I have just visited a firm that hires out prosthetic legs to rehabilitation clinics. It wants a right above-knee leg with a socket, an electronically controlled knee and a spring foot. We would make 1,000 a year. Each leg goes from wearer to wearer with a new socket, and in between it gets knelt on, dropped and soaked. Clinic staff must be able to part socket, knee and foot with hand tools.

What they need:
- Wearers up to 150 kg, for walking and stairs but not running. Take 1,470 N on the forefoot, 115 mm ahead of the ankle. It must pass ISO 10328.
- The knee holds 150 N m against bending, from straight to 90°, and bends at least 120° for kneeling.
- With a flat battery or a broken lead, the leg must still straighten and must not fold freely.
- Four days between charges at 2,500 strides a day.
- IP68, in fresh and salt water, from −10 to 40 °C.
- The forefoot gives at least 15 mm under full load.
- Knee centre 520 mm above the ground, within 5 mm, to match the sound leg.
- Knee and shin, held straight, pass through a trouser leg 100 mm wide and 130 mm deep.
- Whole leg 3.9 kg.

It must fit their stock of alignment parts:
- 34 mm tube.
- The standard four-screw pyramid with M8 set screws, at socket and ankle, with at least 6° of tilt each way.
- Socket plate with four M6 screws on a 36 mm square.

They expect a factory cost of about €5,000 a leg, new socket included. Processes and suppliers are ours to choose.

# The design

**What the loads do to the leg**

The forefoot load straightens the knee with 1,470 N × 0.115 m = 169 N m. Stairs and sitting down bend it with 150 N m. The first needs a solid stop, the second a controlled resistance.

**1. Brake the knee; don't drive it**

The brief asks for holding, not lifting. Raising 150 kg by one 0.17 m stair takes 250 J. A 3.7 V, 2 Ah cell stores 26.6 kJ, about a hundred stairs, so a driven knee can't last four days. A friction brake with two faces at 30 mm radius and a coefficient of 0.3 needs 150 / (2 × 0.03 × 0.3) = 8.3 kN of clamping, varied within each stride. A hydraulic damper only needs its valves turned.

**2. Keep the damper's lever arm to 90° and beyond**

A 24 mm bore at 200 bar gives 452 mm² × 20 MPa = 9.05 kN. A crank pin 28 mm straight behind the knee axis has only 3.8 mm of arm left at 90°, or 34 N m. I raise the pin to 21.5 mm behind and 18 mm above the axis, with the lower pivot 20 mm ahead and 174 mm below.

- Straight: arm 17.2 mm, 156 N m.
- At 90°: arm 22.7 mm, 205 N m.
- Dead centre: 136.5°, just past the 135° stop.

The price is height: the pyramid has to stand above the crank, inside a notched receiver. Braking also falls below 150 N m beyond about 105°.

**3. Valves that small motors can turn, and springs can set**

A poppet on a 2 mm port would face 63 N at 200 bar. A rotary spool with two opposite ports has no such side force. Each direction gets its own spool and 12 mm gearmotor: 1.1 N mm × 35 × 0.8 = 31 N mm, rated as 30, against 28 for spring and seal in swing. The margin is thin, and gone when a spool sticks: the wound spring's 27 and up to 9 to start seal and gears make 36. A stiff knee could trip the wearer, so when the encoder shows a spool lagging, the drive doubles the motor's current for up to 0.2 s, which gives 60.

Without current, torsion springs open the extension valve and turn the flexion valve to a shallow notch. The knee then straightens freely and bends only slowly.

A sprung ball relieves the oil at 200 to 210 bar. A spring-loaded 15 mm piston takes up the rod's volume: 49.3 mm stroke × (10/15)² = 21.9 mm of its 30.5 mm. The rest is for warm oil.

**4. Head, axle and stops**

The 7075 head is fixed on a hardened 12 mm axle, which turns in two needle bearings. Each carries an estimated 5.1 kN at most, against a static rating of about 11.5 kN. Toe load presses the head on a polyurethane crescent with 169 N m / 27.6 mm = 6.1 kN, about 30 MPa on the area that bears. Metal never meets metal there. The flexion stop is a screwed plate, so wedge-shaped ones can take off 7.5, 15 or 22.5°.

**5. One frame inside the trouser leg**

Damper and valves share one block behind, and the electronics sit in front. The frame is milled in one piece from 7075. A laminated shell would be lighter, but needs bonded inserts and hand lay-up on every leg, which works against €5,000. The frame floods and drains; each module is sealed by itself.

**6. A long spring for a soft toe**

A straight aluminium leaf that slopes 190 mm from ankle to forefoot, 57 mm wide, must be 6.2 mm thick to give 15 mm. It would then see about 460 MPa, close to 7075's yield and far too much for daily steps. A C-shaped spring runs back behind the ankle first, so more length bends. At the back of the C, 1,470 N × 228 mm on a section 57 × 15.9 mm gives 140 MPa, and the spring's peak is an estimated 209 MPa. A spring 5% thinner would reach 230 MPa. Carbon would be lighter and softer, but cost decides for forged 7075.

**7. A socket without lay-up**

The outer socket is PETG, printed solid from the wearer's scan and on its side, so that walking loads run along the layers. Four M6 screws clamp an anchor plate to the receiver through titanium spacers, since plastic under the heads would creep. A flexible LDPE liner cushions the limb.

**8. Sensing and supply**

Strain gauges in the pylon's lower end and on the damper's eye read load, and a Hall sensor in an axle cap reads the angle. Valves use an estimated 135 mAh a day, board and sensors 200, so 2,000 / 335 = 6 days on paper. An aluminium arch over the cell takes kneeling loads to the frame.

Leads leave the case through a potted duct and run under the covers. The motors' leads have a slack loop behind the damper's pivot, and the pylon's has three loose turns in the tube, so that the pylon can be drawn out and unplugged.

**Making, at 1,000 a year**

- Frame, head and cylinder: milled, with inside corners rounded for the cutters.
- Pins, axle, rod, sleeves and spools: turned, hardened and ground. Clearance comes off the shaft.
- Pyramids and sensor end: turned 420 stainless, hardened against the set screws.
- Main spring: drop-forged with the grain along the C, milled all over, polished and painted.
- Sole plate, backing plate and case lid: laser cut, the sole plate then bent.
- Case, motor cap, housing and covers: injection moulded, with draft.
- Inner socket: drawn from hot sheet. Treads: pressed rubber.

Bought: gearmotors, needle bearings, lined bushes, PTFE seal rings, O-rings, cell, sensors, inductive charging receiver, sealed pylon connector, screws and clips.

**Assembly**

1. Build the valves, then the rod with piston, gland and eye, and fit them in the cylinder.
2. Screw in the valve motors. Hold the compensator piston with an M2 rod, fill with oil and plug. Set the relief plug on a test bench, then fit the motor cap and housing.
3. Press the bearings into the frame and fit both stops. Lower in the head, slide in the axle, and close the ears with their caps.
4. Pin in the damper, plug in the leads, pot their duct and screw on the case.
5. Press the tube onto the sensor end, pin it, plug it in and clamp it.
6. Bolt up the foot and the socket, set both on their pyramids and align.
7. Wrap the covers on from the front.

Between hires, four set screws free the socket and four free the foot. The damper's leads are potted in the case, so changing a damper is workshop work.

**Check against the brief**

- 150 N m from straight to 90°: to be tested. By calculation the least is 156 N m, at straight, only 4% over, which the relief spring's tolerance could use up. So each relief plug is set on a test bench to open at 200 to 210 bar. A 6 mm plug would lie flush under the housing; this one is 5 mm long and can be backed off by 1 mm, or about 42 bar. Pins and bearings bear up to 5% more than at 200 bar.
- 1,470 N and ISO 10328: to be tested. The main spring is 5% thicker than one that gives 19 mm, for 230 / 1.05² = 209 MPa. It still has little fatigue margin at 150 kg and none for running, and is replaced at the life that a fatigue test in salt water, with scratched paint, allows. The bumper and the tube's rim inside the clamp are the next doubts. Their stresses, and those of spring and printed socket, have to be worked out before release at the standard's static strength loads, which are well above 1,470 N.
- Bend of 120°: to be tested at the extremes of tilt. At neutral alignment the knee reaches 135°. Socket and damper housing then come within an estimated 0.3 mm, so a socket tilted back or sideways needs a wedge stop. The 15° wedge still leaves 120°.
- Flat battery or broken lead: to be tested.
- Four days: to be tested; estimated at five or more.
- IP68: to be tested, module by module. Seals don't stop corrosion: 420 steel pits in salt water, so pins, rod, rod eye, pyramids and sensor end need a coating or a more resistant grade, chosen before release.
- Kneeling and drops: not shown. The blows on cell guard, case and covers have to be worked out, then tested.
- −10 to 40 °C: to be tested. The compensator should cover oil from −15 to 80 °C, but the cell charges only from 3 to 44 °C.
- Forefoot gives 15 mm: to be tested; estimated at 19 / 1.05³ = 16.4 mm, where a spring 5% thinner would give 19 mm.
- Knee centre: met, 519 mm.
- Trouser leg: met, 90 × 116 mm.
- 3.9 kg: missed. The pieces add up to an estimated 4.5 to 4.8 kg, mostly because of the aluminium foot and solid socket. Losing 0.6 to 0.9 kg would probably take a carbon foot and a laminated socket, both dearer: does the firm want them, or the heavier leg?
- Stock interfaces: sizes met, with a 34 mm tube, M8 set screws, four M6 screws on a 36 mm square and 7° of tilt at both pyramids. Whether a stock socket receiver without the notch clears the crank and rod is to be tested.
- Hand tools: met, a 4 mm hex key turns all eight M8 set screws.
- €5,000: not costed; pieces and assembly have to be priced before release. The printed socket, forged spring and one-piece frame serve it.

**Open points**

Not yet in the model that follows:

- Lighter foot and socket: release waits for the firm's answer.
- Wedge stops: only the flat stop is drawn.
- Corrosion protection: the parts of 420 steel still lack their coating or better grade.

design.py (build123d, millimetres) builds the pieces and their assembly, and ends with product, the parts list, where each made piece names the folder of its shop programs. Its other words: bodies: what moves as one, the first standing still; joins: how the copies of a body hold; joints: a tree, each at 0 in the pose drawn; after: joints that move first; holds_by: the pair that keeps a setting, or hand, or load; lifted: off the floor for this move; stops: copies that meet at the end of a range; loops: pins that close a linkage; springs: their two ends; cables: drawn only; order: each copy with the way it comes from, and how far; show: about six seconds of the product at work; stands: false if it is held, hung or bolted down; mounted: what a wall, door or bench holds; in_place: wound, tied or threaded where it sits; carries: the load of its use; yearly: how many are made in a year; spec: the ratings, loads, sizes and flows of such a product; turn: leaves its place by turning; drives: what moves each axis. Part 1 of 4:

FILE: design.py
"""Right above-knee prosthesis: socket, hydraulically damped microprocessor knee, sensor pylon and spring foot.

+x points to the heel and +y to the outer side. Knee pieces are drawn about the knee axis, damper pieces about
the damper's lower pivot, pyramids and receivers about the centre of their dome, foot pieces on the sole.
"""

import math
from collections import namedtuple
from functools import cache, partial

from build123d import *


SIDES = (-1, 1)
QUARTERS = (0, 90, 180, 270)
UP, DOWN, BACK, FORE, OUT, IN = (0, 0, 1), (0, 0, -1), (1, 0, 0), (-1, 0, 0), (0, 1, 0), (0, -1, 0)
PITCH = {2: 0.4, 3: 0.5, 4: 0.7, 5: 0.8, 6: 1, 8: 1.25}
LEAD = 0.4  # lead-in chamfer
SEAL_SLOPE = 30  # of the cones that lead an O-ring into its bore
ROOT_R = 0.5  # inside corners of hardened and moulded pieces
SHUT_OFF = 5  # the lean of faces on which a mould's halves meet
DRILL_POINT = 0.3  # length of a drill's point, in diameters

# A hole: its mouth, way, size and full depth; its thread; its countersink; whether it is flat-bottomed, and sized to H7; the countersink's slope to the axis.
Bore = namedtuple("Bore", "at along d depth tap thread pitch sink flat fine slope", defaults=(0, 0, 0, 0, False, False, 45))


def tapped(at, along, size, thread, depth=0, pitch=0, flat=False):
    pitch = pitch or PITCH[size]
    return Bore(at, along, round(size - pitch + 0.01, 1), depth or thread + 2 * pitch, size, thread, pitch, flat=flat)


def seal_lead(wide, d):
    """The cone from the floor of a wide hole into the sealing bore d beyond it."""
    return Bore(Vector(wide.at) + Vector(wide.along) * wide.depth, wide.along, d, 1, sink=wide.d, flat=True, slope=SEAL_SLOPE)


def polar(r, angle, z=0):
    return Vector(r, 0, z).rotate(Axis.Z, angle)


# ---- Modular pyramid and receiver, the prosthetic industry's four-screw standard
DOME_R, DOME_RIM_R, DOME_FLAT_R, PYRAMID_BOSS_R = 25, 17.5, 10, 9
PYRAMID_TOP, PYRAMID_H, PYRAMID_LAND, PYRAMID_ROOT_R, FLANK = 16, 11, 1.5, 0.6, 14
PYRAMID_Z = math.sqrt(DOME_R**2 - DOME_FLAT_R**2)
DOME_RIM_Z = math.sqrt(DOME_R**2 - DOME_RIM_R**2)
PYRAMID_NECK = PYRAMID_TOP / 2 - (PYRAMID_H - PYRAMID_LAND) * math.tan(math.radians(FLANK))
RECEIVER_R, RECEIVER_BORE_R, SEAT_R, RECEIVER_BAND = 21, 12.8, 16, (23, 30.5)
SEAT_Z = math.sqrt(DOME_R**2 - SEAT_R**2)
ALIGN_SCREW_L, ALIGN_TIP_H, ALIGN_TILT, ALIGN_BACK_OFF = 14, 6.4, 7, 1110
ALIGN_TIP = Vector(PYRAMID_NECK + ALIGN_TIP_H * math.tan(math.radians(FLANK)), 0, PYRAMID_Z + ALIGN_TIP_H)
ALIGN_WAY = Vector(BACK).rotate(Axis.Y, FLANK)
ALIGN_SEATS = [Plane((ALIGN_TIP + ALIGN_WAY * ALIGN_SCREW_L).rotate(Axis.Z, a), z_dir=ALIGN_WAY.rotate(Axis.Z, a)) for a in QUARTERS]
ALIGN_HOLES = [tapped(seat.offset(2).origin, -seat.z_dir, 8, 15.5, 16.5) for seat in ALIGN_SEATS]

# ---- Socket, shaped to one wearer. Rows: height, front, back, inner side, outer side, skew of the section in degrees
BOWL_ROWS = [  # from the neck to the step at mid height
    (0, -35, 33, -35, 35, 0),
    (12, -45, 34.5, -40, 41, -2),
    (26, -59, 36, -44, 48, -6),
    (44, -67, 38, -46.5, 54, -6),
    (76, -68, 46, -48, 58, 2),
    (104, -77, 55, -50, 64, 9),
    (123, -78, 63.5, -54.5, 71, 12.5),
]
THIGH_ROWS = [  # above the step its outside; one wall further in, the room for the limb all the way down
    (30, -60, 26.5, -38.5, 48, -4),
    (60, -65.5, 37, -42.5, 53.5, 2),
    (90, -67, 47, -46.5, 59.5, 6.5),
    (125, -62, 60, -48, 66, 9),
    (160, -56, 75, -50, 74, 11),
    (200, -49, 93, -52, 89, 12),
    (240, -42, 106, -54, 100, 12),
    (335, -26, 133, -59.5, 112, 12),
]
SOCKET_Z, SOCKET_FLOOR, SOCKET_WALL, SOCKET_COVE = 48, 25, 6, 18  # the wall is thicker under the step
STEP_Z, STEP_EDGE, STEP_END = BOWL_ROWS[-1][0], [(0, 0), (0, 2), (0.8, 3.8), (2.2, 5.2)], (26, 22)  # the step's round edge and its shoulder: inward and upward
LIMB_LEAN, LIMB_SPLAY = 13, 2  # the limb's axis leans back and out; along it the room has no undercut
INNER_GAP, INNER_WALL, INNER_PROUD = 0.4, 2, 6
# Heights all round, from the back over the outer side: a high wall over the hip, a dip at the groin, and a seat behind it
BRIM = [250, 258, 275, 291, 297, 294, 281, 265, 258, 257, 248, 230, 244, 248, 247, 247]
OUTER_EDGE, INNER_EDGE = [(-4, -7), (0, -2.5), (5, -0.2), (12, 0)], [(wall, INNER_PROUD) for wall in (2, 14)]  # the hard brim is rounded off
VALVE_SPOT, RIVET_SPOTS = (54, 235), [(174, 334), (215, 36), (255, 85), (194, 250)]  # height, angle round the socket
KNOB_SPOTS, KNOB_TOP_R, KNOB_H, KNOB_SLOPE = [(196, 22), (214, 194)], 6, 4, 35
RIVET_D, RIVET_HEAD, RIVET_FLANGE, RIVET_GRIP = 4, 7, (9, 0.5), SOCKET_WALL + INNER_GAP + INNER_WALL + 0.2
AIR_VALVE_D, AIR_VALVE_STEM, AIR_VALVE_L = 18, 12, 10
PLATE_PITCH = 36  # standard four-hole socket adapter, M6
PLATE_SPOTS = [(i * PLATE_PITCH / 2, j * PLATE_PITCH / 2) for i in SIDES for j in SIDES]
PLATE_T, PLATE_EDGE_R, SPACER_D, SPACER_BORE, BEDDING = 9.5, 3, 10, 6.6, 0.2
ANCHOR_PLAN = [(25.6, 25.6, 7.6), (-38, 25.6, 16), (-38, -25.6, 16), (25.6, -25.6, 7.6)]  # it fills the floor, and so pries least
INNER_BOTTOM = SOCKET_FLOOR + PLATE_T
ANCHOR_HOLES = [Bore((x, y, PLATE_T), DOWN, 6.6, PLATE_T + 1, sink=13.44) for x, y in PLATE_SPOTS]

# ---- Knee head and axle
FLEXION = 135
CRANK = Vector(21.5, 0, 18)  # so high that its dead centre lies beyond full bend
LUG_R, LUG_HALF, EYE_HALF, FORK_HALF, FORK_FLOOR, FORK_ROOM, CRANK_T = 9, 22, 6, 6.1, 13.1, 0.4, 10
CRANK_HALF, CRANK_TOP = FORK_HALF + CRANK_T, CRANK.Z + LUG_R
KNEE_DOME_Z = CRANK_TOP + 6.5 - PYRAMID_Z  # the dome stands over the crank, inside the receiver's skirt
BELL_R, BELL_TOP, BELL_WAIST, BELL_BAND, BELL_HOLLOW = 32.5, SOCKET_Z - KNEE_DOME_Z, (27.5, 16.5), (31, 4), 20.5  # the socket's receiver
SKIRT_Z, SKIRT_R, SKIRT_BORE_R = 18 - KNEE_DOME_Z, 21, 20
NOTCH_X, NOTCH_BEVEL_X = 7.5, 25  # the skirt is open behind for the crank, and bevelled for the rod at full bend
LUG_WAY_Y, LUG_WAY_W, LUG_WAY_DEPTH = 13.5, 12.7, 1.2  # a groove over each of the crank's lugs keeps the whole tilt
BELL_HOLES = [tapped((x, y, BELL_TOP), DOWN, 6, 12, 13.6) for x, y in PLATE_SPOTS]
BELL_ALIGN_HOLES = [tapped(seat.offset(11).origin, -seat.z_dir, 8, 24.5, 25.5) for seat in ALIGN_SEATS]
HUB_R, HEAD_HALF, HEAD_TOP, NOSE_X, CHIN_Z, NOSE_PROUD = 19, 20.1, 12, -31.5, 5, 5.7
ROUND_R, ROUND_CROWN_R, ROUND_WALL, ROUND_HALF, ROUND_ROOM = 25.5, 42, 2, 19.9, 0.6  # the head's round cover, which fills the cap's slot as the knee bends
ROUND_WAY, ROUND_SPAN, ROUND_PEG_D, ROUND_PEG_Y, ROUND_PEG_L = -138, 53, 3, 10, 4.5  # its middle, in degrees from the pyramid, and how far it goes on from there
ROUND_SEAT = Rot(0, ROUND_WAY, 0)
ROUND_HOLES = [Bore(Vector(0, s * ROUND_PEG_Y, HUB_R).rotate(Axis.Y, ROUND_WAY), Vector(DOWN).rotate(Axis.Y, ROUND_WAY), ROUND_PEG_D + 0.2, ROUND_PEG_L + 0.5, sink=ROUND_PEG_D + 1) for s in SIDES]
RECESS_D, RECESS_Y, WASHER_D, WASHER_SPIGOT, WASHER_SUNK, EAR_LEAD = 22, 19, 17.6, 15, 1.2, 0.8  # thrust washer and seal ride in with the head
END_PLAY = 0.2  # of the head between the ears, where its two seals centre it
STEM_D, STEM_STEP, TAIL_D, STEM_END, HEEL_W = 20, 7.5, 16, -8.5, 12  # the axle passes through the stem's tail, which is thinner to clear the rod
AXLE_D, AXLE_HALF, AXLE_FLAT, AXLE_FLAT_W, AXLE_SCREW_Y, AXLE_TURN = 12, 30.3, 5.5, 6, 14, -38  # its screw is driven from behind and below
MAGNET_D, MAGNET_H, MAGNET_EDGE, MAGNET_Z, HOLDER_PEG_D, HOLDER_PEG_L, HOLDER_RIM = 6, 2.5, 0.3, AXLE_HALF + 1.2, 4, 5, 1.5
PIN_D, PIN_END, CLIP_GAP, CLIP_D, CLIP_T = 8, 3, 0.1, 6, 0.7
BUSH_D = 10
HEAD_RECESSES = [[Bore((0, s * HEAD_HALF, 0), (0, -s, 0), d, HEAD_HALF - floor, flat=True) for d, floor in ((RECESS_D, RECESS_Y), (WASHER_SPIGOT, RECESS_Y - WASHER_SUNK))] for s in SIDES]
HEAD_AXLE_BORE = Bore((0, RECESS_Y - WASHER_SUNK, 0), IN, AXLE_D, 2 * RECESS_Y, sink=AXLE_D + 2 * LEAD, fine=True)
HEAD_PIN_BORE = Bore((CRANK.X, CRANK_HALF, CRANK.Z), IN, BUSH_D, 2 * CRANK_HALF + 1, sink=BUSH_D + 2 * LEAD, fine=True)
HEAD_PIN_MOUTH = HEAD_PIN_BORE._replace(at=(CRANK.X, -CRANK_HALF, CRANK.Z), along=OUT)
HEAD_STEM_BORE = Bore((0, 0, CRANK_TOP), DOWN, STEM_D, CRANK_TOP - STEM_STEP + 0.5, sink=STEM_D + 2 * LEAD, flat=True, fine=True)
HEAD_TAIL_HOLE = Bore((0, 0, CRANK_TOP), DOWN, TAIL_D, CRANK_TOP - STEM_END + 0.5, flat=True)
HEAD_SCREW_HOLE = tapped(Vector(0, AXLE_SCREW_Y, -HUB_R).rotate(Axis.Y, AXLE_TURN), Vector(UP).rotate(Axis.Y, AXLE_TURN), 5, 15.5)
STEM_CROSS_BORE = Bore((0, TAIL_D / 2 + 0.5, -KNEE_DOME_Z), IN, AXLE_D + 0.3, TAIL_D + 2)
STEM_HOLLOW = Bore((0, 0, STEM_END - KNEE_DOME_Z), UP, 12, CRANK_TOP - STEM_END - 1.5)
AXLE_PEG_HOLE = Bore((0, 0, AXLE_HALF), DOWN, HOLDER_PEG_D, HOLDER_PEG_L + 1)
MAGNET_SEAT = Bore((0, 0, MAGNET_Z + HOLDER_RIM), DOWN, MAGNET_D + 0.1, HOLDER_RIM, flat=True)

# ---- Frame with tube clamp
PIVOT = Vector(-20, 0, -174)
EAR_R, EAR_IN, FRAME_HALF, WALL_IN, ANKLE_IN, ANKLE_HALF = 13, 20.5, 31.5, 25, 24, 29
FRAME_FRONT, FRAME_BACK, FRAME_TOP, FRAME_FLOOR, NECK_Z, FRAME_END = -32, 8, 9, -184, -200, -249
TAPER_Z, ANKLE_TOP, CORNER_R = -104, -162, 5
LUG_FRONT, LUG_BACK, LUG_TOP, LUG_FLOOR, LUG_ROOT_R = PIVOT.X - 8, PIVOT.X + 8, PIVOT.Z + 8, PIVOT.Z - 12.5, 3.3  # the pivot's lugs stand on a corbel
CHEEK_IN, CHEEK_R, CHEEK_TOP = 19, 10, (-23, -135)  # cheeks inside the walls carry the lugs
SUMP_Z, SUMP_R = -193, 16  # room for the motor cap and its leads as the damper leans back
SCALLOP_X, SCALLOP_R = PIVOT.X + CLIP_D + 0.5, 30  # outside the cheeks, the walls' front edges give way to the pivot pin's clips
EAR_RIM = [-FRAME_FRONT, (-90, EAR_R), EAR_R]  # over an ear from the front, and down behind it
NECK_R, TUBE_D, TUBE_STOP = 20.5, 34, -198  # takes the standard 34 mm tube adapter
BEARING_D, BEARING_W = 16, 10
LEDGE_X, LEDGE_TOP, LEDGE_BOTTOM, WEB_X, RIB_X, RIB_TOP, WEB_BOTTOM = -22.5, 1.5, -11.5, -28, -23.8, -29, -46
WINDOW_X, WINDOW_Z, WINDOW_W, WINDOW_L = -11, -94, 14, 78
CLAMP_X, CLAMP_HALF, CLAMP_TOP, CLAMP_BOTTOM, CLAMP_SEAT = 32, 12, -221, -239, -6
CLAMP_SCREW = Vector(25, 0, (CLAMP_TOP + CLAMP_BOTTOM) / 2)
SLIT_W, SLIT_TOP = 4.4, -205
JACK_X, JACK_D, JACK_L, JACK_RIM, JACK_PLUG_L, JACK_PIN = -9.5, 8, 12, 1.5, 24, (5.5, 6)  # an 8 mm snap-in sensor connector
COLLAR_R, COLLAR_W = 19.3, 3  # groove for the shin cover
BUMPER_X, BUMPER_W, BUMPER_L, BUMPER_H, BUMPER_PEG_L = -27.6, 8.4, 39, CHIN_Z - LEDGE_TOP, 5
BUMPER_HOLES = [Bore((-28, s * 15.5, LEDGE_TOP), DOWN, 3, BUMPER_PEG_L + 0.5, sink=3 + 2 * LEAD) for s in SIDES]
CAP_R, CAP_T, CAP_BOSS_R, CAP_H, CAP_ROOM_R, CAP_ROOM_H, CAP_SNAP_Z = 12.8, 2, 8, 6.7, 6.5, 3, 4.5
HALL_Z, HALL_H, HALL_NOTCH = 4, 2.6, 2.4
CAP_SPOTS = [polar(10.5, a) for a in (90, 210, 330)]
CAP_HOLES = [Bore((p.X, p.Y, CAP_T), DOWN, 2.2, CAP_T + 0.5) for p in CAP_SPOTS]
STOP_T, STOP_W, STOP_H, STOP_Z, STOP_SCREW_Y, STOP_SUNK = 3.44, 44, 14, -20, 16.5, 0.7
STOP_HOLES = [Bore((s * STOP_SCREW_Y, 0, STOP_T), DOWN, 3.4, STOP_T + 0.5, sink=6.72 + 2 * STOP_SUNK) for s in SIDES]
CASE_Z = -50
CASE_SPOTS = [(s * x, y) for s in SIDES for x, y in (*((28, 26 * k) for k in range(-2, 2)), (25, 54))]
FRAME_BEARING_BORE = Bore((0, FRAME_HALF, 0), IN, BEARING_D - 0.03, 2 * FRAME_HALF + 1, sink=BEARING_D + 2 * LEAD, fine=True)  # a drawn cup's seat in light metal
FRAME_PIN_BORE = Bore((PIVOT.X, LUG_HALF, PIVOT.Z), IN, PIN_D, 2 * LUG_HALF + 1, fine=True)
FRAME_CAP_HOLES = [tapped((p.X, s * FRAME_HALF, p.Y), (0, -s, 0), 2, 5) for s in SIDES for p in CAP_SPOTS]
FRAME_STOP_HOLES = [tapped((WEB_X, s * STOP_SCREW_Y, STOP_Z), FORE, 3, 5) for s in SIDES]
FRAME_CASE_HOLES = [tapped((FRAME_FRONT, y, CASE_Z + z), BACK, 3, 8) for y, z in CASE_SPOTS]
FRAME_TUBE_BORE = Bore((0, 0, FRAME_END), UP, TUBE_D, TUBE_STOP - FRAME_END, sink=TUBE_D + 2 * LEAD, flat=True, fine=True)
FRAME_LEAD_HOLE = Bore((JACK_X, 0, TUBE_STOP), UP, JACK_D, FRAME_FLOOR - TUBE_STOP + 2)
FRAME_DRAIN = Bore((7, 0, TUBE_STOP), UP, 10, SUMP_Z - TUBE_STOP + 2)  # vents the pylon, and empties it with the foot held up
FRAME_CLAMP_HOLES = [
    Bore(CLAMP_SCREW + (0, -CLAMP_HALF, 0), OUT, 10.5, CLAMP_HALF + CLAMP_SEAT, flat=True),
    Bore(CLAMP_SCREW + (0, CLAMP_SEAT, 0), OUT, 6.6, -CLAMP_SEAT - 1),
    tapped(CLAMP_SCREW + (0, SLIT_W / 2, 0), OUT, 6, CLAMP_HALF),
]

# ---- Damper
REACH = (CRANK - PIVOT).length
LEAN = math.degrees(math.atan2(CRANK.X - PIVOT.X, CRANK.Z - PIVOT.Z))
STROKE = REACH - (CRANK.rotate(Axis.Y, FLEXION) - PIVOT).length
BORE_D, BARREL_R, BARREL_BOTTOM, BORE_FLOOR, BARREL_TOP = 24, 15.5, 11.5, 15, 118
BLOCK_BOTTOM, BLOCK_STEP, BLOCK_TOP, BLOCK_HALF, BLOCK_BACK, SLOPE_X, SLOPE_R = 35, 87.5, 104, 23.5, 42.5, 29, 4
VALVE_ANGLE, VALVE_R, RISER_R, FACET_R = 30, 28, 19.5, 38
LOWER_PORT, GALLERY_Z, CHECK_SEAT, UPPER_PORT = 47, 83.5, 88, 95.5
END_PORT, END_PORT_OFFSET = 38.2, 8.5  # the lower chamber's outlet lies under the piston's seal at full bend
FIN_LEVELS, FIN_GAP, FIN_DEPTH, REBATE_Z = (41, 47, 53, 59, 65, 93), 3.175, 2, 98.5
WAIST_X, WAIST_SPANS, WAIST_R, WAIST_HALF = 17, [(-1, 44, 72), (-1, 79.5, 90), (1, 44, 90)], 5, BARREL_R + 0.2  # pockets lighten the block's sides between its screws and oil ways: side, from, to
ROD_D, ROD_LEAD, STUD_D, STUD_L, EYE_R, EYE_L = 10, (0.5, 2), 8, 10, 8, 24
EYE_END_W = 11  # the eye's shank tapers, and clears the fork's floor while the bumper gives
ROD_TOP = REACH - EYE_L
PISTON_BOTTOM, PISTON_SEAT, PISTON_TOP = 84, 87.5, 94.5
PISTON_SPIGOT_D = 19  # centres the extension spring, clear of the bore
PISTON_SEAL_Z = (PISTON_SEAT + PISTON_TOP) / 2
ROD_EDGE, UNDERCUT_D, UNDERCUT_W = 0.1, 6.2, 2  # piston and eye bear on the rod's shoulders, so the lower one's edge is only broken
UNDERCUTS = [(PISTON_TOP - UNDERCUT_W, PISTON_TOP), (ROD_TOP, ROD_TOP + UNDERCUT_W)]
GLAND_BOTTOM, GLAND_TOP, GLAND_THREAD, GLAND_THREAD_L, GLAND_SEAL_Z = 98, 121, 27, 7.5, 102
GLAND_D, GLAND_SEAT_END = 25, 93.8  # the gland's seat reaches past the upper port, so that the piston's seal passes it loose
GUIDE_D, GUIDE_L, WIPER_D, WIPER_H = 15, 10, 14, 3
# Piston and rod slide on PTFE rings, each pressed on by an O-ring: all seals drag some 20 N, against 43 N from the springs at full extension
GLIDE_T, GLIDE_W, GLIDE_GROOVE, GLIDE_DEPTH = 0.9, 2, 2.15, 2.45
ROD_SEAL_Z = GLAND_BOTTOM + GUIDE_L + GLIDE_GROOVE / 2
MOTOR_D, MOTOR_L, MOTOR_NOSE, MOTOR_NOSE_L, MOTOR_TOP = 12, 29, 11, 4, BLOCK_BOTTOM - 0.2
SLEEVE_BOTTOM = MOTOR_TOP + MOTOR_NOSE_L  # the sleeve slides in, and the motor's nose clamps its tail on the bore's lead-in
SLEEVE_D, SLEEVE_TAIL, SLEEVE_LEDGE, SLEEVE_TOP, SLEEVE_SEALS, PORT_D = 10, 10.4, 55, 56.5, (43, 52), 2
NOSE_D, NOSE_Z, FEED_D = 9, 49, 7  # the sleeve is stepped, so that its upper seal clears the cross holes on the way in
SPOOL_D, SPOOL_TOP, SPOOL_SLOT_DEPTH, SPOOL_GROOVES, WAY_D = 5, 70, 2, (44.7, 49.5, 52), 3
# A spool is sealed on a thin spindle, behind a neck that drains into its hollow, so that the seal never sees the working pressure
SPINDLE_D, SPINDLE_END, TANG_T, TANG_L, SPINDLE_FLOOR, SPINDLE_POCKET = 2, 37.1, 1, 1.9, 40.1, 3.7
SPOOL_NECK, SPOOL_SHOULDER, SPOOL_LAND, DRAIN_Z, RUN_OUT_W = 4.2, 41.6, 43.5, 42.9, 0.9
VALVE_TURN, VALVE_SHUT = 125, 100  # from open to the far stop, and to where the ports are shut
STOP_PIN_D, STOP_PIN_L, CHAMBER_D, CHAMBER_TOP = 1, 8, 8, 70.5
POST_ANGLE = VALVE_TURN / 2 - 90
METER_W, METER_DEPTHS = 0.6, [(15, 0.6), (40, 0.25), (60, 0)]  # metering groove: degrees behind the port, and depth
SAFE_ANGLE, SAFE_DEPTH = 154.5, 0.08  # a notch that the port uncovers at the far stop: the knee's resistance without current
# 19 N mm at rest and 27 wound up, against 9 at most to start seal and gears
RETURN_WIRE, RETURN_R, RETURN_PITCH, RETURN_WIND, RETURN_PRELOAD = 0.6, 3.2, 0.65, 18 * 360 - 26, 300
RETURN_BEND, RETURN_LEG, RETURN_RUN, RETURN_TAIL, RETURN_SLOT = 1, 2.5, 0.6, 4.4, 1.2
RETURN_HOOK = 90 + math.degrees(math.asin(RETURN_BEND / (RETURN_R - RETURN_BEND)))  # turns the upper leg across the axis
RETURN_START = math.degrees(math.atan2(RETURN_BEND + RETURN_RUN, RETURN_R))
RETURN_FOOT = Vector(math.hypot(RETURN_R, RETURN_BEND + RETURN_RUN), 0, SLEEVE_TOP - RETURN_LEG)
BALL_D, BALL_LIFT, PLUG_L, RELIEF_PLUG_L = 4, 2.5, 6, 5  # the relief plug lies sunk, so that it can be backed off under the housing
BALL_Z = CHECK_SEAT - DRILL_POINT * (5 - WAY_D) + math.sqrt(BALL_D**2 - WAY_D**2) / 2
RELIEF_BAR, RELIEF_X, RELIEF_D, RELIEF_PORT, RELIEF_SEAT, RELIEF_LIFT = 200, 18.8, 1.5, 76, 80.5, 0.4
RELIEF_BALL_Z = RELIEF_SEAT + math.sqrt(BALL_D**2 - RELIEF_D**2) / 2
# Filled at 20 C, the compensator has room for the rod and for oil at 80 C, and holds 1 ml in store for frost and seepage
STORE_X, STORE_D, STORE_TOP, FLOAT_Z, FLOAT_H, FLOAT_PIP, FLOAT_SPIGOT = 30, 15, 86, 70.5, 7, 2.5, 4
CUP_THREAD, CUP_THREAD_L, CUP_FLOOR, CUP_BORE = 17, 5, 10, 13
CUP_RIM = BLOCK_BOTTOM + CUP_THREAD_L
CORD_D, CORD_GROOVE, CORD_DEPTH, CORD_LIP = 1.5, 1.9, 1.15, 0.8  # motor cap and case shut hard on their seats, over an O-ring in a groove
CORD_LINE, CORD_RIM = CORD_LIP + CORD_GROOVE / 2, 2 * CORD_LIP + CORD_GROOVE
HOOD_R, HOOD_BACK, HOOD_WAIST, HOOD_WALL, HOOD_FLOOR, HOOD_BOTTOM, HOOD_FLANGE, HOOD_DRAFT = 6.6, 33, 26.5, 1.7, 2, -0.4, 3, 0.6
HOOD_SPOTS, HOOD_EAR_R, WELL_D, WELL_L = [(12, s * 18) for s in SIDES], 3.6, 8, 5.5
# Ground diameters: the clearance or press comes off the shaft. Each spool is ground to its own honed sleeve.
AXLE_FIT, PIN_FIT, ROD_FIT, SPOOL_FIT, SLEEVE_FIT, NOSE_FIT = AXLE_D - 0.02, PIN_D - 0.03, ROD_D - 0.03, SPOOL_D - 0.008, SLEEVE_D - 0.03, NOSE_D - 0.03
STEM_FIT, TAIL_FIT = STEM_D + 0.05, TAIL_D - 0.1
Coil = namedtuple("Coil", "wire outer coils free fitted")
CHECK_SPRING_Z = BALL_Z + math.sqrt((BALL_D / 2) ** 2 - 1.7**2)
RELIEF_SPRING_Z = RELIEF_BALL_Z + math.sqrt((BALL_D / 2) ** 2 - 1.5**2)
EXTENSION_SPRING = Coil(1.6, 22.6, 8.5, 108, PISTON_SEAT - BORE_FLOOR)
STORE_SPRING = Coil(1.2, 12.4, 17.5, 93, FLOAT_Z - CUP_FLOOR)
CHECK_SPRING = Coil(0.3, 4, 4, 9, BLOCK_TOP - PLUG_L - CHECK_SPRING_Z)
RELIEF_SPRING = Coil(0.8, 4.6, 10, 19, BLOCK_TOP - PLUG_L - RELIEF_SPRING_Z)  # 35 N
VALVES = [polar(VALVE_R, s * VALVE_ANGLE) for s in SIDES]  # flexion, extension
CYLINDER_BORES = [
    *(Bore((0, 0, BARREL_TOP), DOWN, d, BARREL_TOP - floor, flat=True, fine=True) for d, floor in ((BORE_D, BORE_FLOOR), (GLAND_D, GLAND_SEAT_END))),
    tapped((0, 0, BARREL_TOP), DOWN, GLAND_THREAD, GLAND_THREAD_L + 1.5, pitch=1, flat=True),
]
CYLINDER_LEADS = [seal_lead(wide, narrow.d) for narrow, wide in zip(CYLINDER_BORES, CYLINDER_BORES[1:])]
CYLINDER_EYE = Bore((0, EYE_HALF, 0), IN, BUSH_D, 2 * EYE_HALF + 1, sink=BUSH_D + 2 * LEAD, fine=True)
STORE_BORE = Bore((STORE_X, 0, BLOCK_BOTTOM), UP, STORE_D, STORE_TOP - BLOCK_BOTTOM, flat=True, fine=True)
STORE_THREAD = tapped(STORE_BORE.at, UP, CUP_THREAD, CUP_THREAD_L + 0.2, CUP_THREAD_L + 1.7, pitch=1, flat=True)
CHAMBERS, NOSE_BORES, SLEEVE_BORES = ([Bore((v.X, v.Y, BLOCK_BOTTOM), UP, d, top - BLOCK_BOTTOM, flat=True, fine=d > CHAMBER_D) for v in VALVES]
                                      for d, top in ((CHAMBER_D, CHAMBER_TOP), (NOSE_D, SLEEVE_TOP + 0.3), (SLEEVE_D, NOSE_Z + 0.3)))
MOTOR_THREADS = [tapped((v.X, v.Y, BLOCK_BOTTOM), UP, MOTOR_NOSE, MOTOR_NOSE_L + 0.8, pitch=0.5, flat=True) for v in VALVES]
SLEEVE_SEAT = [(d / 2, BLOCK_BOTTOM + MOTOR_THREADS[0].depth + (MOTOR_THREADS[0].d - d) / 2 / math.tan(math.radians(SEAL_SLOPE))) for d in (SLEEVE_TAIL, SLEEVE_FIT)]
BLOCK_BORES = [STORE_BORE, *CHAMBERS, *NOSE_BORES, *SLEEVE_BORES, STORE_THREAD, *MOTOR_THREADS]
BLOCK_LEADS = [seal_lead(STORE_THREAD, STORE_D), *(seal_lead(h, SLEEVE_D) for h in MOTOR_THREADS), *(seal_lead(h, NOSE_D) for h in SLEEVE_BORES)]
# Each chamber drains through its throttle into the gallery, and refills from it through its check valve and riser.
# The flexion side opens into the bore under the lowest place of the piston's seal, the extension side above its highest.
CROSS_WAYS = [
    tapped(polar(FACET_R, s * VALVE_ANGLE, z), polar(-1, s * VALVE_ANGLE), 4, thread, FACET_R - (BORE_D / 2 - 1 if (z, s) == (UPPER_PORT, 1) else RISER_R))
    for z, thread in ((LOWER_PORT, 6.6), (UPPER_PORT, 5.2))
    for s in SIDES
]
RISERS = [tapped(polar(RISER_R, s * VALVE_ANGLE, BLOCK_TOP), DOWN, 5, 6.3, BLOCK_TOP - LOWER_PORT + 1) for s in SIDES]
RISER_FOOT = Bore(RISERS[0].at - (0, 0, RISERS[0].depth), DOWN, WAY_D, BLOCK_TOP - RISERS[0].depth - END_PORT + 0.5)
END_WAY = tapped(polar(BARREL_R, 90 + VALVE_ANGLE, END_PORT) + polar(END_PORT_OFFSET, VALVE_ANGLE), polar(-1, 90 + VALVE_ANGLE), 4, 5.2,
                 BARREL_R + RISER_R * math.cos(math.radians(VALVE_ANGLE)) + 1)  # across the bore to the foot of the flexion riser
GALLERY = tapped((VALVES[0].X, BLOCK_HALF, GALLERY_Z), IN, 5, 6.3, BLOCK_HALF + VALVES[1].Y + 2)
CHECK_BORES = [tapped((v.X, v.Y, BLOCK_TOP), DOWN, 6, PLUG_L + 1.5, BLOCK_TOP - CHECK_SEAT) for v in VALVES]
RETURN_WAYS = [Bore((v.X, v.Y, CHECK_SEAT), DOWN, WAY_D, CHECK_SEAT - CHAMBER_TOP + 0.5) for v in VALVES]
# The relief valve lets oil from the flexion riser into the compensator, so that the knee yields before seals, pins or bearings do.
RELIEF_BORE = tapped((RELIEF_X, 0, BLOCK_TOP), DOWN, 6, PLUG_L + 1.5, BLOCK_TOP - RELIEF_SEAT, flat=True)
RELIEF_THROAT = Bore((RELIEF_X, 0, RELIEF_SEAT), DOWN, RELIEF_D, RELIEF_SEAT - RELIEF_PORT + 1)
RELIEF_INLET = tapped((RISERS[0].at.X + 0.3, -BLOCK_HALF, RELIEF_PORT), OUT, 4, 5.2, BLOCK_HALF + 1)
RELIEF_DRAIN = tapped((BLOCK_BACK, 0, GALLERY_Z), FORE, 4, 6.7, BLOCK_BACK - RELIEF_X)
PLUGGED_WAYS = [*CROSS_WAYS, RELIEF_INLET, END_WAY]
GLAND_HOLES = [Bore((s * 10, 0, GLAND_TOP), DOWN, 2.5, 2) for s in SIDES]  # for a pin spanner
EYE_BORE = Bore((0, EYE_HALF, 0), IN, BUSH_D, 2 * EYE_HALF + 1, sink=BUSH_D + 2 * LEAD, fine=True)
EYE_THREAD = tapped((0, 0, -EYE_L), UP, STUD_D, STUD_L + 2)
VALVE_PORT = Bore((SLEEVE_D / 2, 0, LOWER_PORT), FORE, PORT_D, SLEEVE_D)
SPOOL_WAY = Bore((0, 0, SPOOL_TOP), DOWN, WAY_D, SPOOL_TOP - DRAIN_Z - 0.3)
SPOOL_DRAIN = Bore((SPOOL_D / 2, 0, DRAIN_Z), FORE, 0.8, SPOOL_D)
SLEEVE_HOLES = [Bore((0, 0, SLEEVE_TOP), DOWN, d, SLEEVE_TOP - floor, flat=flat)
                for d, floor, flat in ((SPOOL_D - 0.2, SPOOL_SHOULDER, False), (SPINDLE_POCKET, SPINDLE_FLOOR, True), (SPINDLE_D + 0.1, SLEEVE_BOTTOM - 1, False))]
STOP_PIN_HOLE = Bore((SPOOL_D / 2 + 0.2, 0, SLEEVE_LEDGE + STOP_PIN_D / 2 + 0.03), FORE, STOP_PIN_D + 0.05, SPOOL_D + 1)
RETURN_LEG_HOLE = Bore((*tuple(RETURN_FOOT.rotate(Axis.Z, POST_ANGLE))[:2], SLEEVE_TOP), DOWN, RETURN_WIRE + 0.1, RETURN_LEG + 0.1)
# While the damper is filled and plugged, an M2 rod through the cup holds the compensator piston where it is drawn.
FLOAT_ROD_HOLE = tapped((0, 0, FLOAT_Z - FLOAT_SPIGOT), UP, 2, 6)
CUP_SCREW_HOLE = tapped((0, 0, HOOD_FLOOR), UP, 3, CUP_FLOOR - HOOD_FLOOR + 1)
CUP_SEAL_SEAT = Bore((0, 0, HOOD_FLOOR), UP, 5.5, 0.75, flat=True)
CUP_VENT = Bore((0, CUP_THREAD / 2, CUP_FLOOR + 4), IN, 2.5, CUP_THREAD)  # also takes the tommy bar
HOOD_LEAD_HOLES = [Bore((v.X, v.Y, HOOD_FLOOR - WELL_L), UP, WELL_D, WELL_L, flat=True) for v in VALVES]  # a motor's plug goes through, and its lead is potted
HOOD_SCREW_HOLES = [tapped((x, y, BLOCK_BOTTOM), UP, 3, 6) for x, y in HOOD_SPOTS]

SHROUD_WALL, SHROUD_BACK, SHROUD_HALF, SHROUD_FRONT, SHROUD_TAB_X, SHROUD_DRAFT = 1.6, 45, 25.2, 24.5, 8, 3
SHROUD_PLAN_R, SHROUD_EDGE_R, SHROUD_BEND_R, SHROUD_PLAY, SHROUD_HEM = 16, 4.5, 6, 0.55, (43.6, 22)
PANEL_Z, PANEL_SIZE, BUTTON_Z, BUTTON_R, SUNK = 78, (15, 13, 3), 66, (3.4, 2.2), 0.5
VENT_LEVELS, VENT_Y, VENT_SIZE, VENT_SLANT = (67, 73, 79, 85), 17.5, (10, 2.4), 25
SHROUD_RAKE_Z, SHROUD_RAKE = 64, 20  # from here down its sides are cut back along the frame's walls
SHROUD_HOLES = [tapped((x, y, BLOCK_TOP), DOWN, 3, 7.5) for x, y in HOOD_SPOTS]
SHROUD_SCREW_WAYS = [Bore((x, y, BLOCK_TOP + SHROUD_WALL), DOWN, 3.4, SHROUD_WALL + 1) for x, y in HOOD_SPOTS]

# ---- Electronics case
LID_T, CASE_FLANGE, CASE_WALL, CASE_DRAFT = 2.28, 3, 1.6, 1.5
ROOM_W, ROOM_L, ROOM_R, CELL_DEPTH, BOARD_DEPTH = 37, 112, 3.5, 12.3, 8.6
CASE_RIM = [(31.2, -60, 8), (31.2, 46, 20), (27, 60, 5)]
CELL_SIZE, CELL_Y, PAD_SIZE = (34, 50, 10), 29.5, (28, 44, 3.5)
BOARD_W, BOARD_L, BOARD_T, BOARD_Y, BOARD_Z = 35, 46, 1, -24.5, 5.2
BOARD_END = BOARD_Y + BOARD_L / 2
BOARD_SPOTS = [(i * 14, j * 19.5) for i in SIDES for j in SIDES]
BOSS_SPOTS, BOSS_R, BOSS_HOLE = [(x, BOARD_Y + y) for x, y in BOARD_SPOTS], 2.3, 6
DUCT_W, DUCT_H, DUCT_L, LEAD_Z, LEAD_D, LEAD_GRIP = 25.5, 4.2, 6, 4.9, 2.3, 2  # the plugs pass a closed duct, in which the leads are potted
LEAD_SPOTS = [4 * k - 10 for k in range(6)]
PLUG_Z = BOARD_Z - BOARD_T - 1.3
GUARD_Y, GUARD_T, GUARD_GAP, GUARD_CROWN, GUARD_HALF = (-3, 49.5), 2, 0.8, 4, 31.5
GUARD_SPOTS = [(x, y) for x, y in CASE_SPOTS if GUARD_Y[0] < y < GUARD_Y[1]]
GUARD_HOLES = [Bore((x, y, CASE_FLANGE), UP, 3.4, GUARD_T + 0.5) for x, y in GUARD_SPOTS]
# A plug for each lead, all on the board's open side: across the case, back from the board's lower edge, and where its lead crosses that edge
PLUGS = [(-12.7, 18, -12.6), (-3.9, 18, -9.6), (-3.9, 0, -3), (4.4, 0, 3), (5.9, 18, 9.6), (13.7, 18, 12.6)]

# ---- Protector. Rows: height, front, half width, rear crease x and y, back x and half width of the back
COVER_ROWS = [
    (-248, -23.5, 24, 10, 23, 32, 14),
    (-228, -27, 28, 14, 26, 39, 16),
    (-210, -30, 31, 18, 28, 36.5, 16),
    (-196, -33, 34, 21, 30.5, 39, 17),
    (-165, -40, 39, 26, 34.5, 47, 18),
    (-138, -46, 43, 30, 38, 53, 19),
    (-112, -51, 45, 32, 39, 46, 26),
    (-80, -55, 45, 20, 42, 29, 30),
    (-52, -59.6, 44, 9, 42, 17, 31),
    (-30, -60, 44, 9, 42, 17, 31),
    (-10, -60.5, 44, 13, 41.5, 20, 30),
    (4, -60, 43.5, 14, 41, 21, 29),
    (25, -55, 42, 14, 40.5, 21, 29),
]
# The cap's crown, faceted between side views at these distances from the middle: the kneeling pad, its bevel, the shoulder and the cheek
CROWN_ROWS = [
    (12, [(-65, -28), (-60, -1, 40), (-50, 17.5, 18), (-33, 22, 20), (-14, 20), (9, 18.5, 12), (25, 0)]),
    (18, [(-65, -32), (-57.5, -2, 40), (-48.5, 14.5, 18), (-30, 18.5, 20), (-14, 18.8), (9, 18.5, 12), (25, 0)]),
    (34, [(-65, -42), (-51, -7, 40), (-39.5, 11, 16), (-24, 16.5, 20), (-13, 18.2), (8, 18.2, 12), (24, -1)]),
    (46, [(-65, -54), (-41, -20, 20), (-29, -5, 8), (-17, -1.5, 8), (-9, 1.5), (3, 1.5, 4), (18, -14)]),
]
CROWN_CENTRE, CROWN_SIZE = Vector(-20, 0, -6), Vector(40, 55, 25)  # its inside is drawn in toward this centre
COVER_BOTTOM, COVER_TOP, SEAM_Z, COVER_WALL, RIDGE_X = COVER_ROWS[0][0], COVER_ROWS[-1][0], -52, 2.8, -2
BACK_OPENING = [(27, 30), (27, -4, 4), (30.3, -21, 4), (30.3, -54, 8), (27.5, -70, 8), (27.5, -113, 8), (15, -130, 5)]
HEAD_SLOT = [(0, BACK_OPENING[0][0]), (-9, BACK_OPENING[0][0], 15), (-20, 21.3, 10), (-31, 21.3, 3)]
SLOT_BOW, BACK_SEAM, GROOVE_W, GROOVE_DEPTH = (-35, 0, 60), 1.2, 1.2, 0.6
HEM_R, HEM_X, HEM_RISE = 2.5, 23, 20  # the lower edge rises toward the back
CAP_GROOVE, CAP_GROOVE_DEPTH = [(-14, -4), (-31, -24, 40), (-35, -48), (-33, -48), (-29, -24.5, 40), (-12.8, -4.8)], 1.2  # one sweeps down each cheek
SHIN_BAND = [(-30, -82), (-22, -134, 300), (-8, -233), (-12, -233), (-28, -140, 300)]  # a sunk band sets the shin off from the calf
COVER_RIBS, RIB_T = [(-22, FRAME_HALF + 0.1, SEAM_Z + 2), (NECK_R + 1.2, 27, -132)], 1.8  # x, inner edge and top
CLASP_ROWS, CLASP_T, PEG_D, PEG_NECK, PEG_L, PEG_Y, BARB = (COVER_ROWS[1], COVER_ROWS[5]), 2, 3, 3.175, 4.2, 5, 0.6
CHARGER_Z, CHARGER_X, CHARGER_TILT, CHARGER_SIZE, CHARGER_T, CHARGER_WAIST = -175, 44.8, 15, (12.5, 20), 5, (1.6, 3.5)

# ---- Foot: strips are lists of straights and (angle, radius) bends
TREAD_T, SOLE_T, SPRING_T, SPRING_W, C_T, C_SWELL = 3, 4.76, 15.75, 57, 14.2, 1.65
LEAF_FLAT, LEAF_CORNER_R, SPRING_EDGE_R = 30, 10, 1.5
LEAF_X, LEAF_TOP, LEAF_L, C_RADIUS, SPRING_SLOPE, TOE_RADIUS, TOE_X, TOE_T, FOREFOOT_T = -22, 170.5, 106, 37, 26.5, 155, -166, 4.2, 8.4
TOE_Z = TREAD_T + SOLE_T
SPRING_FALL = LEAF_TOP - TOE_Z - C_RADIUS - TOE_RADIUS + (TOE_RADIUS - C_RADIUS) * math.cos(math.radians(SPRING_SLOPE))
SPRING_LEGS = [LEAF_L, (SPRING_SLOPE - 180, C_RADIUS), SPRING_FALL / math.sin(math.radians(SPRING_SLOPE)), (-SPRING_SLOPE, TOE_RADIUS)]  # its outer face
SOLE_LEGS = [72, (13, 150), 40, (-24, 130), 22, (11, 60), 36]
TAPER_X, HEEL_X = -136, 101
TOE_PLAN = [(-132, 29, 50), (TOE_X, 14, 12), (TOE_X, -24, 8), (-128, -29, 60)]
SOLE_PLAN = [*TOE_PLAN, (-70, -29, 100), (10, -24, 100), (HEEL_X, -24, 14), (HEEL_X, 24, 14), (10, 24, 100), (-70, 29, 100)]
TREAD_RIM, TOE_TREAD_END, TOE_TREAD_H, HEEL_BEVEL = 3, -86, 11.5, [(40, 40), (40, 22), (18, 0)]
HEEL_TREAD_SIDE = [(51.2, 20), (52, 11.3), (68, 4, 6), (HEEL_X + 4, 4, 6), (HEEL_X + 4, 20)]
TOE_TREAD_CUT = Plane((TOE_TREAD_END, 0, TOE_TREAD_H), z_dir=Vector(BACK).rotate(Axis.Y, SHUT_OFF))
WEDGE_PLAN = [(30, -16, 4), (57, -22, 6), (88, -22, 8), (88, 22, 8), (57, 22, 6), (30, 16, 4)]
WEDGE_WAIST, WEDGE_WAIST_R, FLUTE_SPOT, FLUTE_R = (83, 48), 100, (58, 25.5), 5
INSTEP_SIDE, INSTEP_W = [(-72, 22), (-72, 29), (6, 84, 14), (24, 80), (24, 68)], 42
TOE_SPOTS = [(-130, s * 14) for s in SIDES]
ANKLE_SPOTS = [(-1, 0), (17, -13), (17, 13)]

BACKING_PLAN, BACKING_T = [(-16, 0, 8.5), (25.5, -30, 8.5), (25.5, 30, 8.5)], 6.35
ADAPTER_R, ADAPTER_RIM, ADAPTER_H = 32, 4.5, 11
ADAPTER_BASE = DOME_RIM_Z - ADAPTER_H
ADAPTER_HOLES = [tapped((x, y, ADAPTER_BASE), UP, 6, 11.5 if y else 10.2) for x, y in ANKLE_SPOTS]
BACKING_HOLES = [Bore((x, y, 0), UP, 6.6, BACKING_T + 1, sink=13.44) for x, y in ANKLE_SPOTS]
SPRING_HOLES = [*(Bore((x, y, LEAF_TOP), DOWN, 6.6, SPRING_T + 1) for x, y in ANKLE_SPOTS), *(tapped((x, y, TOE_Z), UP, 5, FOREFOOT_T + 2) for x, y in TOE_SPOTS)]
SOLE_HOLES = [Bore((x, y, TREAD_T), UP, 5.5, SOLE_T + 1, sink=11.2) for x, y in TOE_SPOTS]

# ---- Pylon
TUBE_L, TUBE_BORE, COLLAR_Z = 112, 30, 45
SENSOR_WEB, SENSOR_BORE, SENSOR_LEDGE, SENSOR_MOUTH, BUNG_TOP, BUNG_H = (36, 38), 25, 56, 27, 72, 4
SPIGOT_TOP, SPIGOT_FIT = 100, TUBE_BORE + 0.05  # the tube is warmed to 120 C and pressed on over 1.8 diameters, and then pinned
TUBE_PIN_D, TUBE_PIN_L, TUBE_PIN_Z = 4, 6, 75  # at the side, where walking bends the tube least
TUBE_PIN_HOLE = Bore((0, TUBE_D / 2, TUBE_PIN_Z - COLLAR_Z), IN, TUBE_PIN_D - 0.03, TUBE_PIN_L, fine=True)
SPIGOT_PIN_HOLE = Bore((0, TUBE_D / 2, TUBE_PIN_Z), IN, TUBE_PIN_D + 0.1, TUBE_PIN_L)
PYLON_BOARD_D, GAUGE_PAD_R, GAUGE_H, SLACK_R, SLACK_TOP, SLACK_PITCH = 26.8, 10.5, 6, 11, 119, 12

# ---- Heights above the floor
ANKLE_Z = LEAF_TOP - ADAPTER_BASE
KNEE_Z = ANKLE_Z + COLLAR_Z + TUBE_L - TUBE_STOP


# ======== Drawing aids
def outline(points, plane=Plane.XY):
    """A face through corners (u, v); a third number rounds that corner."""
    with BuildSketch(plane) as sketch:
        Polygon(*[p[:2] for p in points], align=None)
        for u, v, r in (p for p in points if len(p) > 2):
            fillet(sketch.vertices().sort_by_distance((u, v, 0))[0], r)
    return sketch.sketch


def both_sides(half):
    return [*half, *((-p[0], *p[1:]) for p in reversed(half))]


def turned(profile, mode=Mode.ADD):
    """Revolves corners (radius, z) about z."""
    revolve(outline(profile, Plane.XZ), Axis.Z, mode=mode)


def band(r, z0, z1, lead=LEAD):
    """Profile of a diameter with a chamfer at each end; a negative lead is for a bore."""
    step = math.copysign(lead, z1 - z0)
    return [(r - lead, z0), (r, z0 + step), (r, z1 - step), (r - lead, z1)]


def groove(r0, r1, z, width):
    turned([(r0, z - width / 2), (r1, z - width / 2), (r1, z + width / 2), (r0, z + width / 2)], Mode.SUBTRACT)


def block(x, y, z, mode=Mode.ADD):
    """A box between two x, two y and two z."""
    with Locations((sum(x) / 2, sum(y) / 2, sum(z) / 2)):
        Box(abs(x[1] - x[0]), abs(y[1] - y[0]), abs(z[1] - z[0]), mode=mode)


def roots(part, z):
    """The inside corners where walls stand on a flange at height z."""
    flange = part.faces().filter_by(Plane.XY).filter_by_position(Axis.Z, z - 0.01, z + 0.01)[0]
    return flange.inner_wires()[0].edges()


def bored(h):
    """What a hole takes out."""
    r, mouth = h.d / 2, max(h.d, h.tap) / 2
    wall = [(h.sink / 2, 0), (mouth, (h.sink / 2 - mouth) / math.tan(math.radians(h.slope)))] if h.sink else [(mouth, 0)]
    wall += [(mouth, h.thread), (r, h.thread)] if h.tap else []
    place = Plane(h.at, z_dir=h.along)
    section = outline([(0, 0), *wall, (r, h.depth), (0, h.depth + (0 if h.flat else DRILL_POINT * h.d))], Plane(h.at, place.x_dir, -place.y_dir))
    return revolve(section, Axis(h.at, h.along), mode=Mode.PRIVATE)


def drill(*holes):
    for h in holes:
        add(bored(h), mode=Mode.SUBTRACT)


def blend(rows, z):
    """The row at height z, on smooth curves that never overshoot the given rows."""
    def rate(i):
        return [(v - u) / (rows[i + 1][0] - rows[i][0]) for u, v in zip(rows[i], rows[i + 1])]

    def lean(i):
        return [2 * p * q / (p + q) if p * q > 0 else 0 for p, q in zip(rate(max(i - 1, 0)), rate(min(i, len(rows) - 2)))]

    k = max(0, min(len(rows) - 2, sum(r[0] <= z for r in rows) - 1))
    h = rows[k + 1][0] - rows[k][0]
    t = (z - rows[k][0]) / h
    ends = zip(rows[k], rows[k + 1], lean(k), lean(k + 1))
    return [(1 - t) ** 2 * ((1 + 2 * t) * a + t * h * p) + t * t * ((3 - 2 * t) * b + (t - 1) * h * q) for a, b, p, q in ends][1:]


def inset(ring, z, wall):
    """The points of ring(z), moved one wall inside the sloping skin."""
    points, above, below, moved = ring(z), ring(z + 2), ring(z - 2), []
    for k, p in enumerate(points):
        before, after = (p - points[k - 1]).normalized(), (points[(k + 1) % len(points)] - p).normalized()
        along = (before + after).normalized()
        out = along.cross(Vector(UP))
        mitre = along.dot(after) if ring is cover_ring else 1
        moved.append(p - out * (wall * math.hypot(1, (above[k] - below[k]).dot(out) / 4) / mitre))
    return moved


def strip_line(start, legs, shift=0):
    """Edges of a strip that sets out along +x; shift moves them to its left."""
    at, heading, edges = Vector(start[0], start[1] + shift), 0, []
    for leg in legs:
        if isinstance(leg, tuple):
            angle, radius = leg
            centre = at + polar(math.copysign(radius, angle) - shift, heading + 90)
            edges.append(Edge.make_three_point_arc(at, *(centre + (at - centre).rotate(Axis.Z, angle * k) for k in (0.5, 1))))
            heading += angle
        else:
            edges.append(Edge.make_line(at, at + polar(leg, heading)))
        at = edges[-1] @ 1
    return edges


def strip_side(start, legs, thickness):
    left, right = (strip_line(start, legs, s * thickness / 2) for s in SIDES)
    ends = [Edge.make_line(left[0] @ 0, right[0] @ 0), Edge.make_line(left[-1] @ 1, right[-1] @ 1)]
    return Plane.XZ * Face(Wire(left + right + ends))


# ======== Socket and connector
def socket_point(rows, z, angle):
    x0, x1, y0, y1, skew = blend(rows, z)
    return Vector((x0 + x1 + (x1 - x0) * math.cos(math.radians(angle))) / 2, (y0 + y1 + (y1 - y0) * math.sin(math.radians(angle + skew))) / 2, z)


def socket_ring(rows, z):
    return [socket_point(rows, z, 360 * k / len(BRIM)) for k in range(len(BRIM))]


def socket_seat(rows, z, angle):
    """The plane that touches the socket's outside there."""
    point = partial(socket_point, rows)
    return Plane(point(z, angle), z_dir=(point(z, angle + 1) - point(z, angle - 1)).cross(point(z + 1, angle) - point(z - 1, angle)))


def hoop(points):
    return Wire([Edge.make_spline(points, periodic=True, parameters=list(range(len(points) + 1)))])


def socket_section(rows, z, wall=0):
    return hoop(inset(partial(socket_ring, rows), z, wall))


def socket_body(rows, z0, z1, wall=0, step=10):
    count = round((z1 - z0) / step)
    return Solid.make_loft([socket_section(rows, z0 + (z1 - z0) * k / count, wall) for k in range(count + 1)])


def limb(lining):
    """What is left inside the outer socket's wall and a lining."""
    room = socket_body(THIGH_ROWS, THIGH_ROWS[0][0], THIGH_ROWS[-1][0], SOCKET_WALL + lining).split(Plane.XY.offset(INNER_BOTTOM + max(lining - BEDDING, 0)))
    return room.fillet(SOCKET_COVE - max(lining - 2 * INNER_GAP, 0), room.faces().sort_by(Axis.Z)[0].edges())


def brim_line(wall, rise):
    points, peak = [inset(partial(socket_ring, THIGH_ROWS), z + rise, wall)[k] for k, z in enumerate(BRIM)], BRIM.index(max(BRIM))
    return hoop(points[peak:] + points[:peak])


def trimmed(shell, edge):
    """The part of a shell under the brim; edge is the section of the cut, as depths in the wall and heights."""
    knife = Shell.make_loft([brim_line(*point) for point in edge])
    return min(shell.split(knife, Keep.ALL), key=lambda part: part.center().Z)


ON_ITS_SIDE, UPRIGHT = Plane((0, 0, 0), UP, OUT).location.inverse(), Rot(LIMB_SPLAY, -LIMB_LEAN, 0)
VALVE_SEAT, RIVET_SEATS = socket_seat(BOWL_ROWS, *VALVE_SPOT), [socket_seat(THIGH_ROWS, *spot) for spot in RIVET_SPOTS]
SOCKET_HOLES = [Bore(seat.offset(1).origin, -seat.z_dir, d, 16) for seat, d in [(VALVE_SEAT, AIR_VALVE_STEM + 0.1), *((s, RIVET_D + 0.1) for s in RIVET_SEATS)]]
# The inner socket's holes are tight on valve and rivets, and so keep the suction
INNER_HOLES = [SOCKET_HOLES[0]._replace(d=AIR_VALVE_STEM - 0.2), *(hole._replace(d=RIVET_D) for hole in SOCKET_HOLES[1:])]


def anchor_body(play, height):
    """Its lower edge is rounded, so that its seat in the socket has no notch."""
    with BuildPart() as p:
        with BuildSketch(Plane.XY.offset(-play)):
            add(outline(ANCHOR_PLAN))
            if play:
                offset(amount=play)
        extrude(amount=height)
        fillet(p.edges().group_by(Axis.Z)[0], PLATE_EDGE_R + play)
    return p.part


def make_outer_socket():
    with BuildPart() as p:
        add(socket_body(BOWL_ROWS, 0, STEP_Z, step=6))
        for profile in (STEP_EDGE, [STEP_EDGE[-1], STEP_END]):
            add(Solid.make_loft([Pos(0, 0, rise) * socket_section(BOWL_ROWS, STEP_Z, wall) for wall, rise in profile]))
        add(socket_body(THIGH_ROWS, STEP_Z - 1, THIGH_ROWS[-1][0]))
        with Locations(*(socket_seat(THIGH_ROWS, *spot) for spot in KNOB_SPOTS)):
            Cone(KNOB_TOP_R + 2 * KNOB_H / math.tan(math.radians(KNOB_SLOPE)), KNOB_TOP_R, 2 * KNOB_H)
        add(limb(0), mode=Mode.SUBTRACT)
        add(trimmed(p.part, OUTER_EDGE), mode=Mode.REPLACE)
        add(Pos(0, 0, SOCKET_FLOOR) * anchor_body(BEDDING, 2 * SOCKET_Z), mode=Mode.SUBTRACT)  # the anchor lies flush, so that the inner socket's end rests on it
        drill(*(Bore((x, y, 0), UP, SPACER_D + BEDDING, SOCKET_FLOOR + 1, flat=True) for x, y in PLATE_SPOTS), *SOCKET_HOLES)
    with BuildPart() as lying:  # on its side, so that the loads of walking run along the layers
        add(ON_ITS_SIDE * p.part)
    return lying.part


def make_inner_socket():
    # Flexible sheet, drawn over the plaster model of the wearer's limb. Its edge stands above the hard brim, and cushions it
    with BuildPart() as p:
        add(limb(INNER_GAP))
        add(limb(INNER_GAP + INNER_WALL), mode=Mode.SUBTRACT)
        add(trimmed(p.part, INNER_EDGE), mode=Mode.REPLACE)
        drill(*INNER_HOLES)
    with BuildPart() as standing:  # along the limb's axis, the way that it comes off the model
        add(UPRIGHT * p.part)
    return standing.part


def make_air_valve():
    r, stem = AIR_VALVE_D / 2, AIR_VALVE_STEM / 2
    with BuildPart() as p:
        turned([(0, -3), (2, -3), (2, -AIR_VALVE_L), (stem, -AIR_VALVE_L), (stem, 0.15), (r, 0.3), (r, 5, 1.5), (5.5, 5), (5.5, 3), (4, 3), (4, 7, 1), (0, 7)])
    return p.part


def make_anchor_plate():
    with BuildPart() as p:
        add(anchor_body(0, PLATE_T))
        drill(*ANCHOR_HOLES)
    return p.part


def make_anchor_spacer():
    # The screws clamp through these, and not on plastic that would creep
    with BuildPart() as p:
        turned([(SPACER_BORE / 2, 0), (SPACER_D / 2, 0), *band(SPACER_D / 2, 0, SOCKET_FLOOR, 0.3)[2:], (SPACER_BORE / 2, SOCKET_FLOOR)])
    return p.part


def make_socket_receiver():
    band_r, lip = BELL_BAND[0], BELL_TOP - BELL_BAND[1]
    throat = PYRAMID_Z + PYRAMID_H
    with BuildPart() as p:
        with BuildSketch(Plane.XZ):
            with BuildLine():
                bell = ThreePointArc((SKIRT_R, SKIRT_Z), BELL_WAIST, (BELL_R, lip))
                Polyline(bell @ 1, (band_r, lip + 0.5), (band_r, BELL_TOP), (BELL_HOLLOW, BELL_TOP), (BELL_HOLLOW, throat), (RECEIVER_BORE_R, throat),
                         (RECEIVER_BORE_R, SEAT_Z), (SKIRT_BORE_R, SEAT_Z), (SKIRT_BORE_R, SKIRT_Z), bell @ 0)
            make_face()
        revolve(axis=Axis.Z)
        Sphere(DOME_R, mode=Mode.SUBTRACT)
        notch = [(NOTCH_X, 0), (NOTCH_X, SEAT_Z), (NOTCH_BEVEL_X, SEAT_Z), (BELL_R, SEAT_Z + BELL_R - NOTCH_BEVEL_X), (BELL_R, 0)]
        extrude(outline(notch, Plane.XZ), BELL_R, both=True, mode=Mode.SUBTRACT)
        with BuildSketch(Plane.XY.offset(SEAT_Z)):
            for s in SIDES:
                SlotCenterPoint((BELL_R, s * LUG_WAY_Y), (CRANK.X, s * LUG_WAY_Y), LUG_WAY_W)
        extrude(amount=LUG_WAY_DEPTH, mode=Mode.SUBTRACT)
        drill(*BELL_ALIGN_HOLES, *BELL_HOLES)
    return p.part


def pyramid():
    """The dome, and the inverted pyramid on it."""
    base, top = PYRAMID_Z - 1, PYRAMID_Z + PYRAMID_H
    flanks = both_sides([(DOME_FLAT_R, base), (DOME_FLAT_R, PYRAMID_Z), (PYRAMID_NECK, PYRAMID_Z, PYRAMID_ROOT_R), (PYRAMID_TOP / 2, top - PYRAMID_LAND), (PYRAMID_TOP / 2, top)])
    with BuildPart() as p:
        turned([(0, base), (PYRAMID_BOSS_R, base), *band(PYRAMID_BOSS_R, base, top)[2:], (0, top)])
        for plane in (Plane.XZ, Plane.YZ):
            extrude(outline(flanks, plane), PYRAMID_TOP, both=True, mode=Mode.INTERSECT)
        with BuildSketch(Plane.XZ):
            with BuildLine():
                dome = RadiusArc((DOME_FLAT_R, PYRAMID_Z), (DOME_RIM_R, DOME_RIM_Z), DOME_R)
                Polyline(dome @ 1, (0, DOME_RIM_Z), (0, PYRAMID_Z), dome @ 0)
            make_face()
        revolve(axis=Axis.Z)
    return p.part


# ======== Knee joint
def make_knee_pyramid():
    seat, step, end = (z - KNEE_DOME_Z for z in (CRANK_TOP, STEM_STEP, STEM_END))
    r, tail = STEM_FIT / 2, TAIL_FIT / 2  # pressed into the head
    with BuildPart() as p:
        add(pyramid())
        turned([(0, end), *band(tail, end, step, 0.8)[:2], (tail, step, ROOT_R), *band(r, step, seat)[:2], (r, seat, ROOT_R),
                (DOME_RIM_R, seat), (DOME_RIM_R, DOME_RIM_Z), (0, DOME_RIM_Z)])
        drill(STEM_HOLLOW, STEM_CROSS_BORE)
    return p.part


def hub_side():
    """The flat under its nose lands on the extension bumper."""
    with BuildSketch(Plane.XZ) as hub:
        Circle(HUB_R)
        add(outline([(0, CHIN_Z), (0, HEAD_TOP), (NOSE_X, HEAD_TOP, 5), (NOSE_X, CHIN_Z, 0.6)]))
        fillet(hub.vertices().sort_by_distance((-HUB_R, CHIN_Z, 0))[0], 4.2)
    return hub.sketch
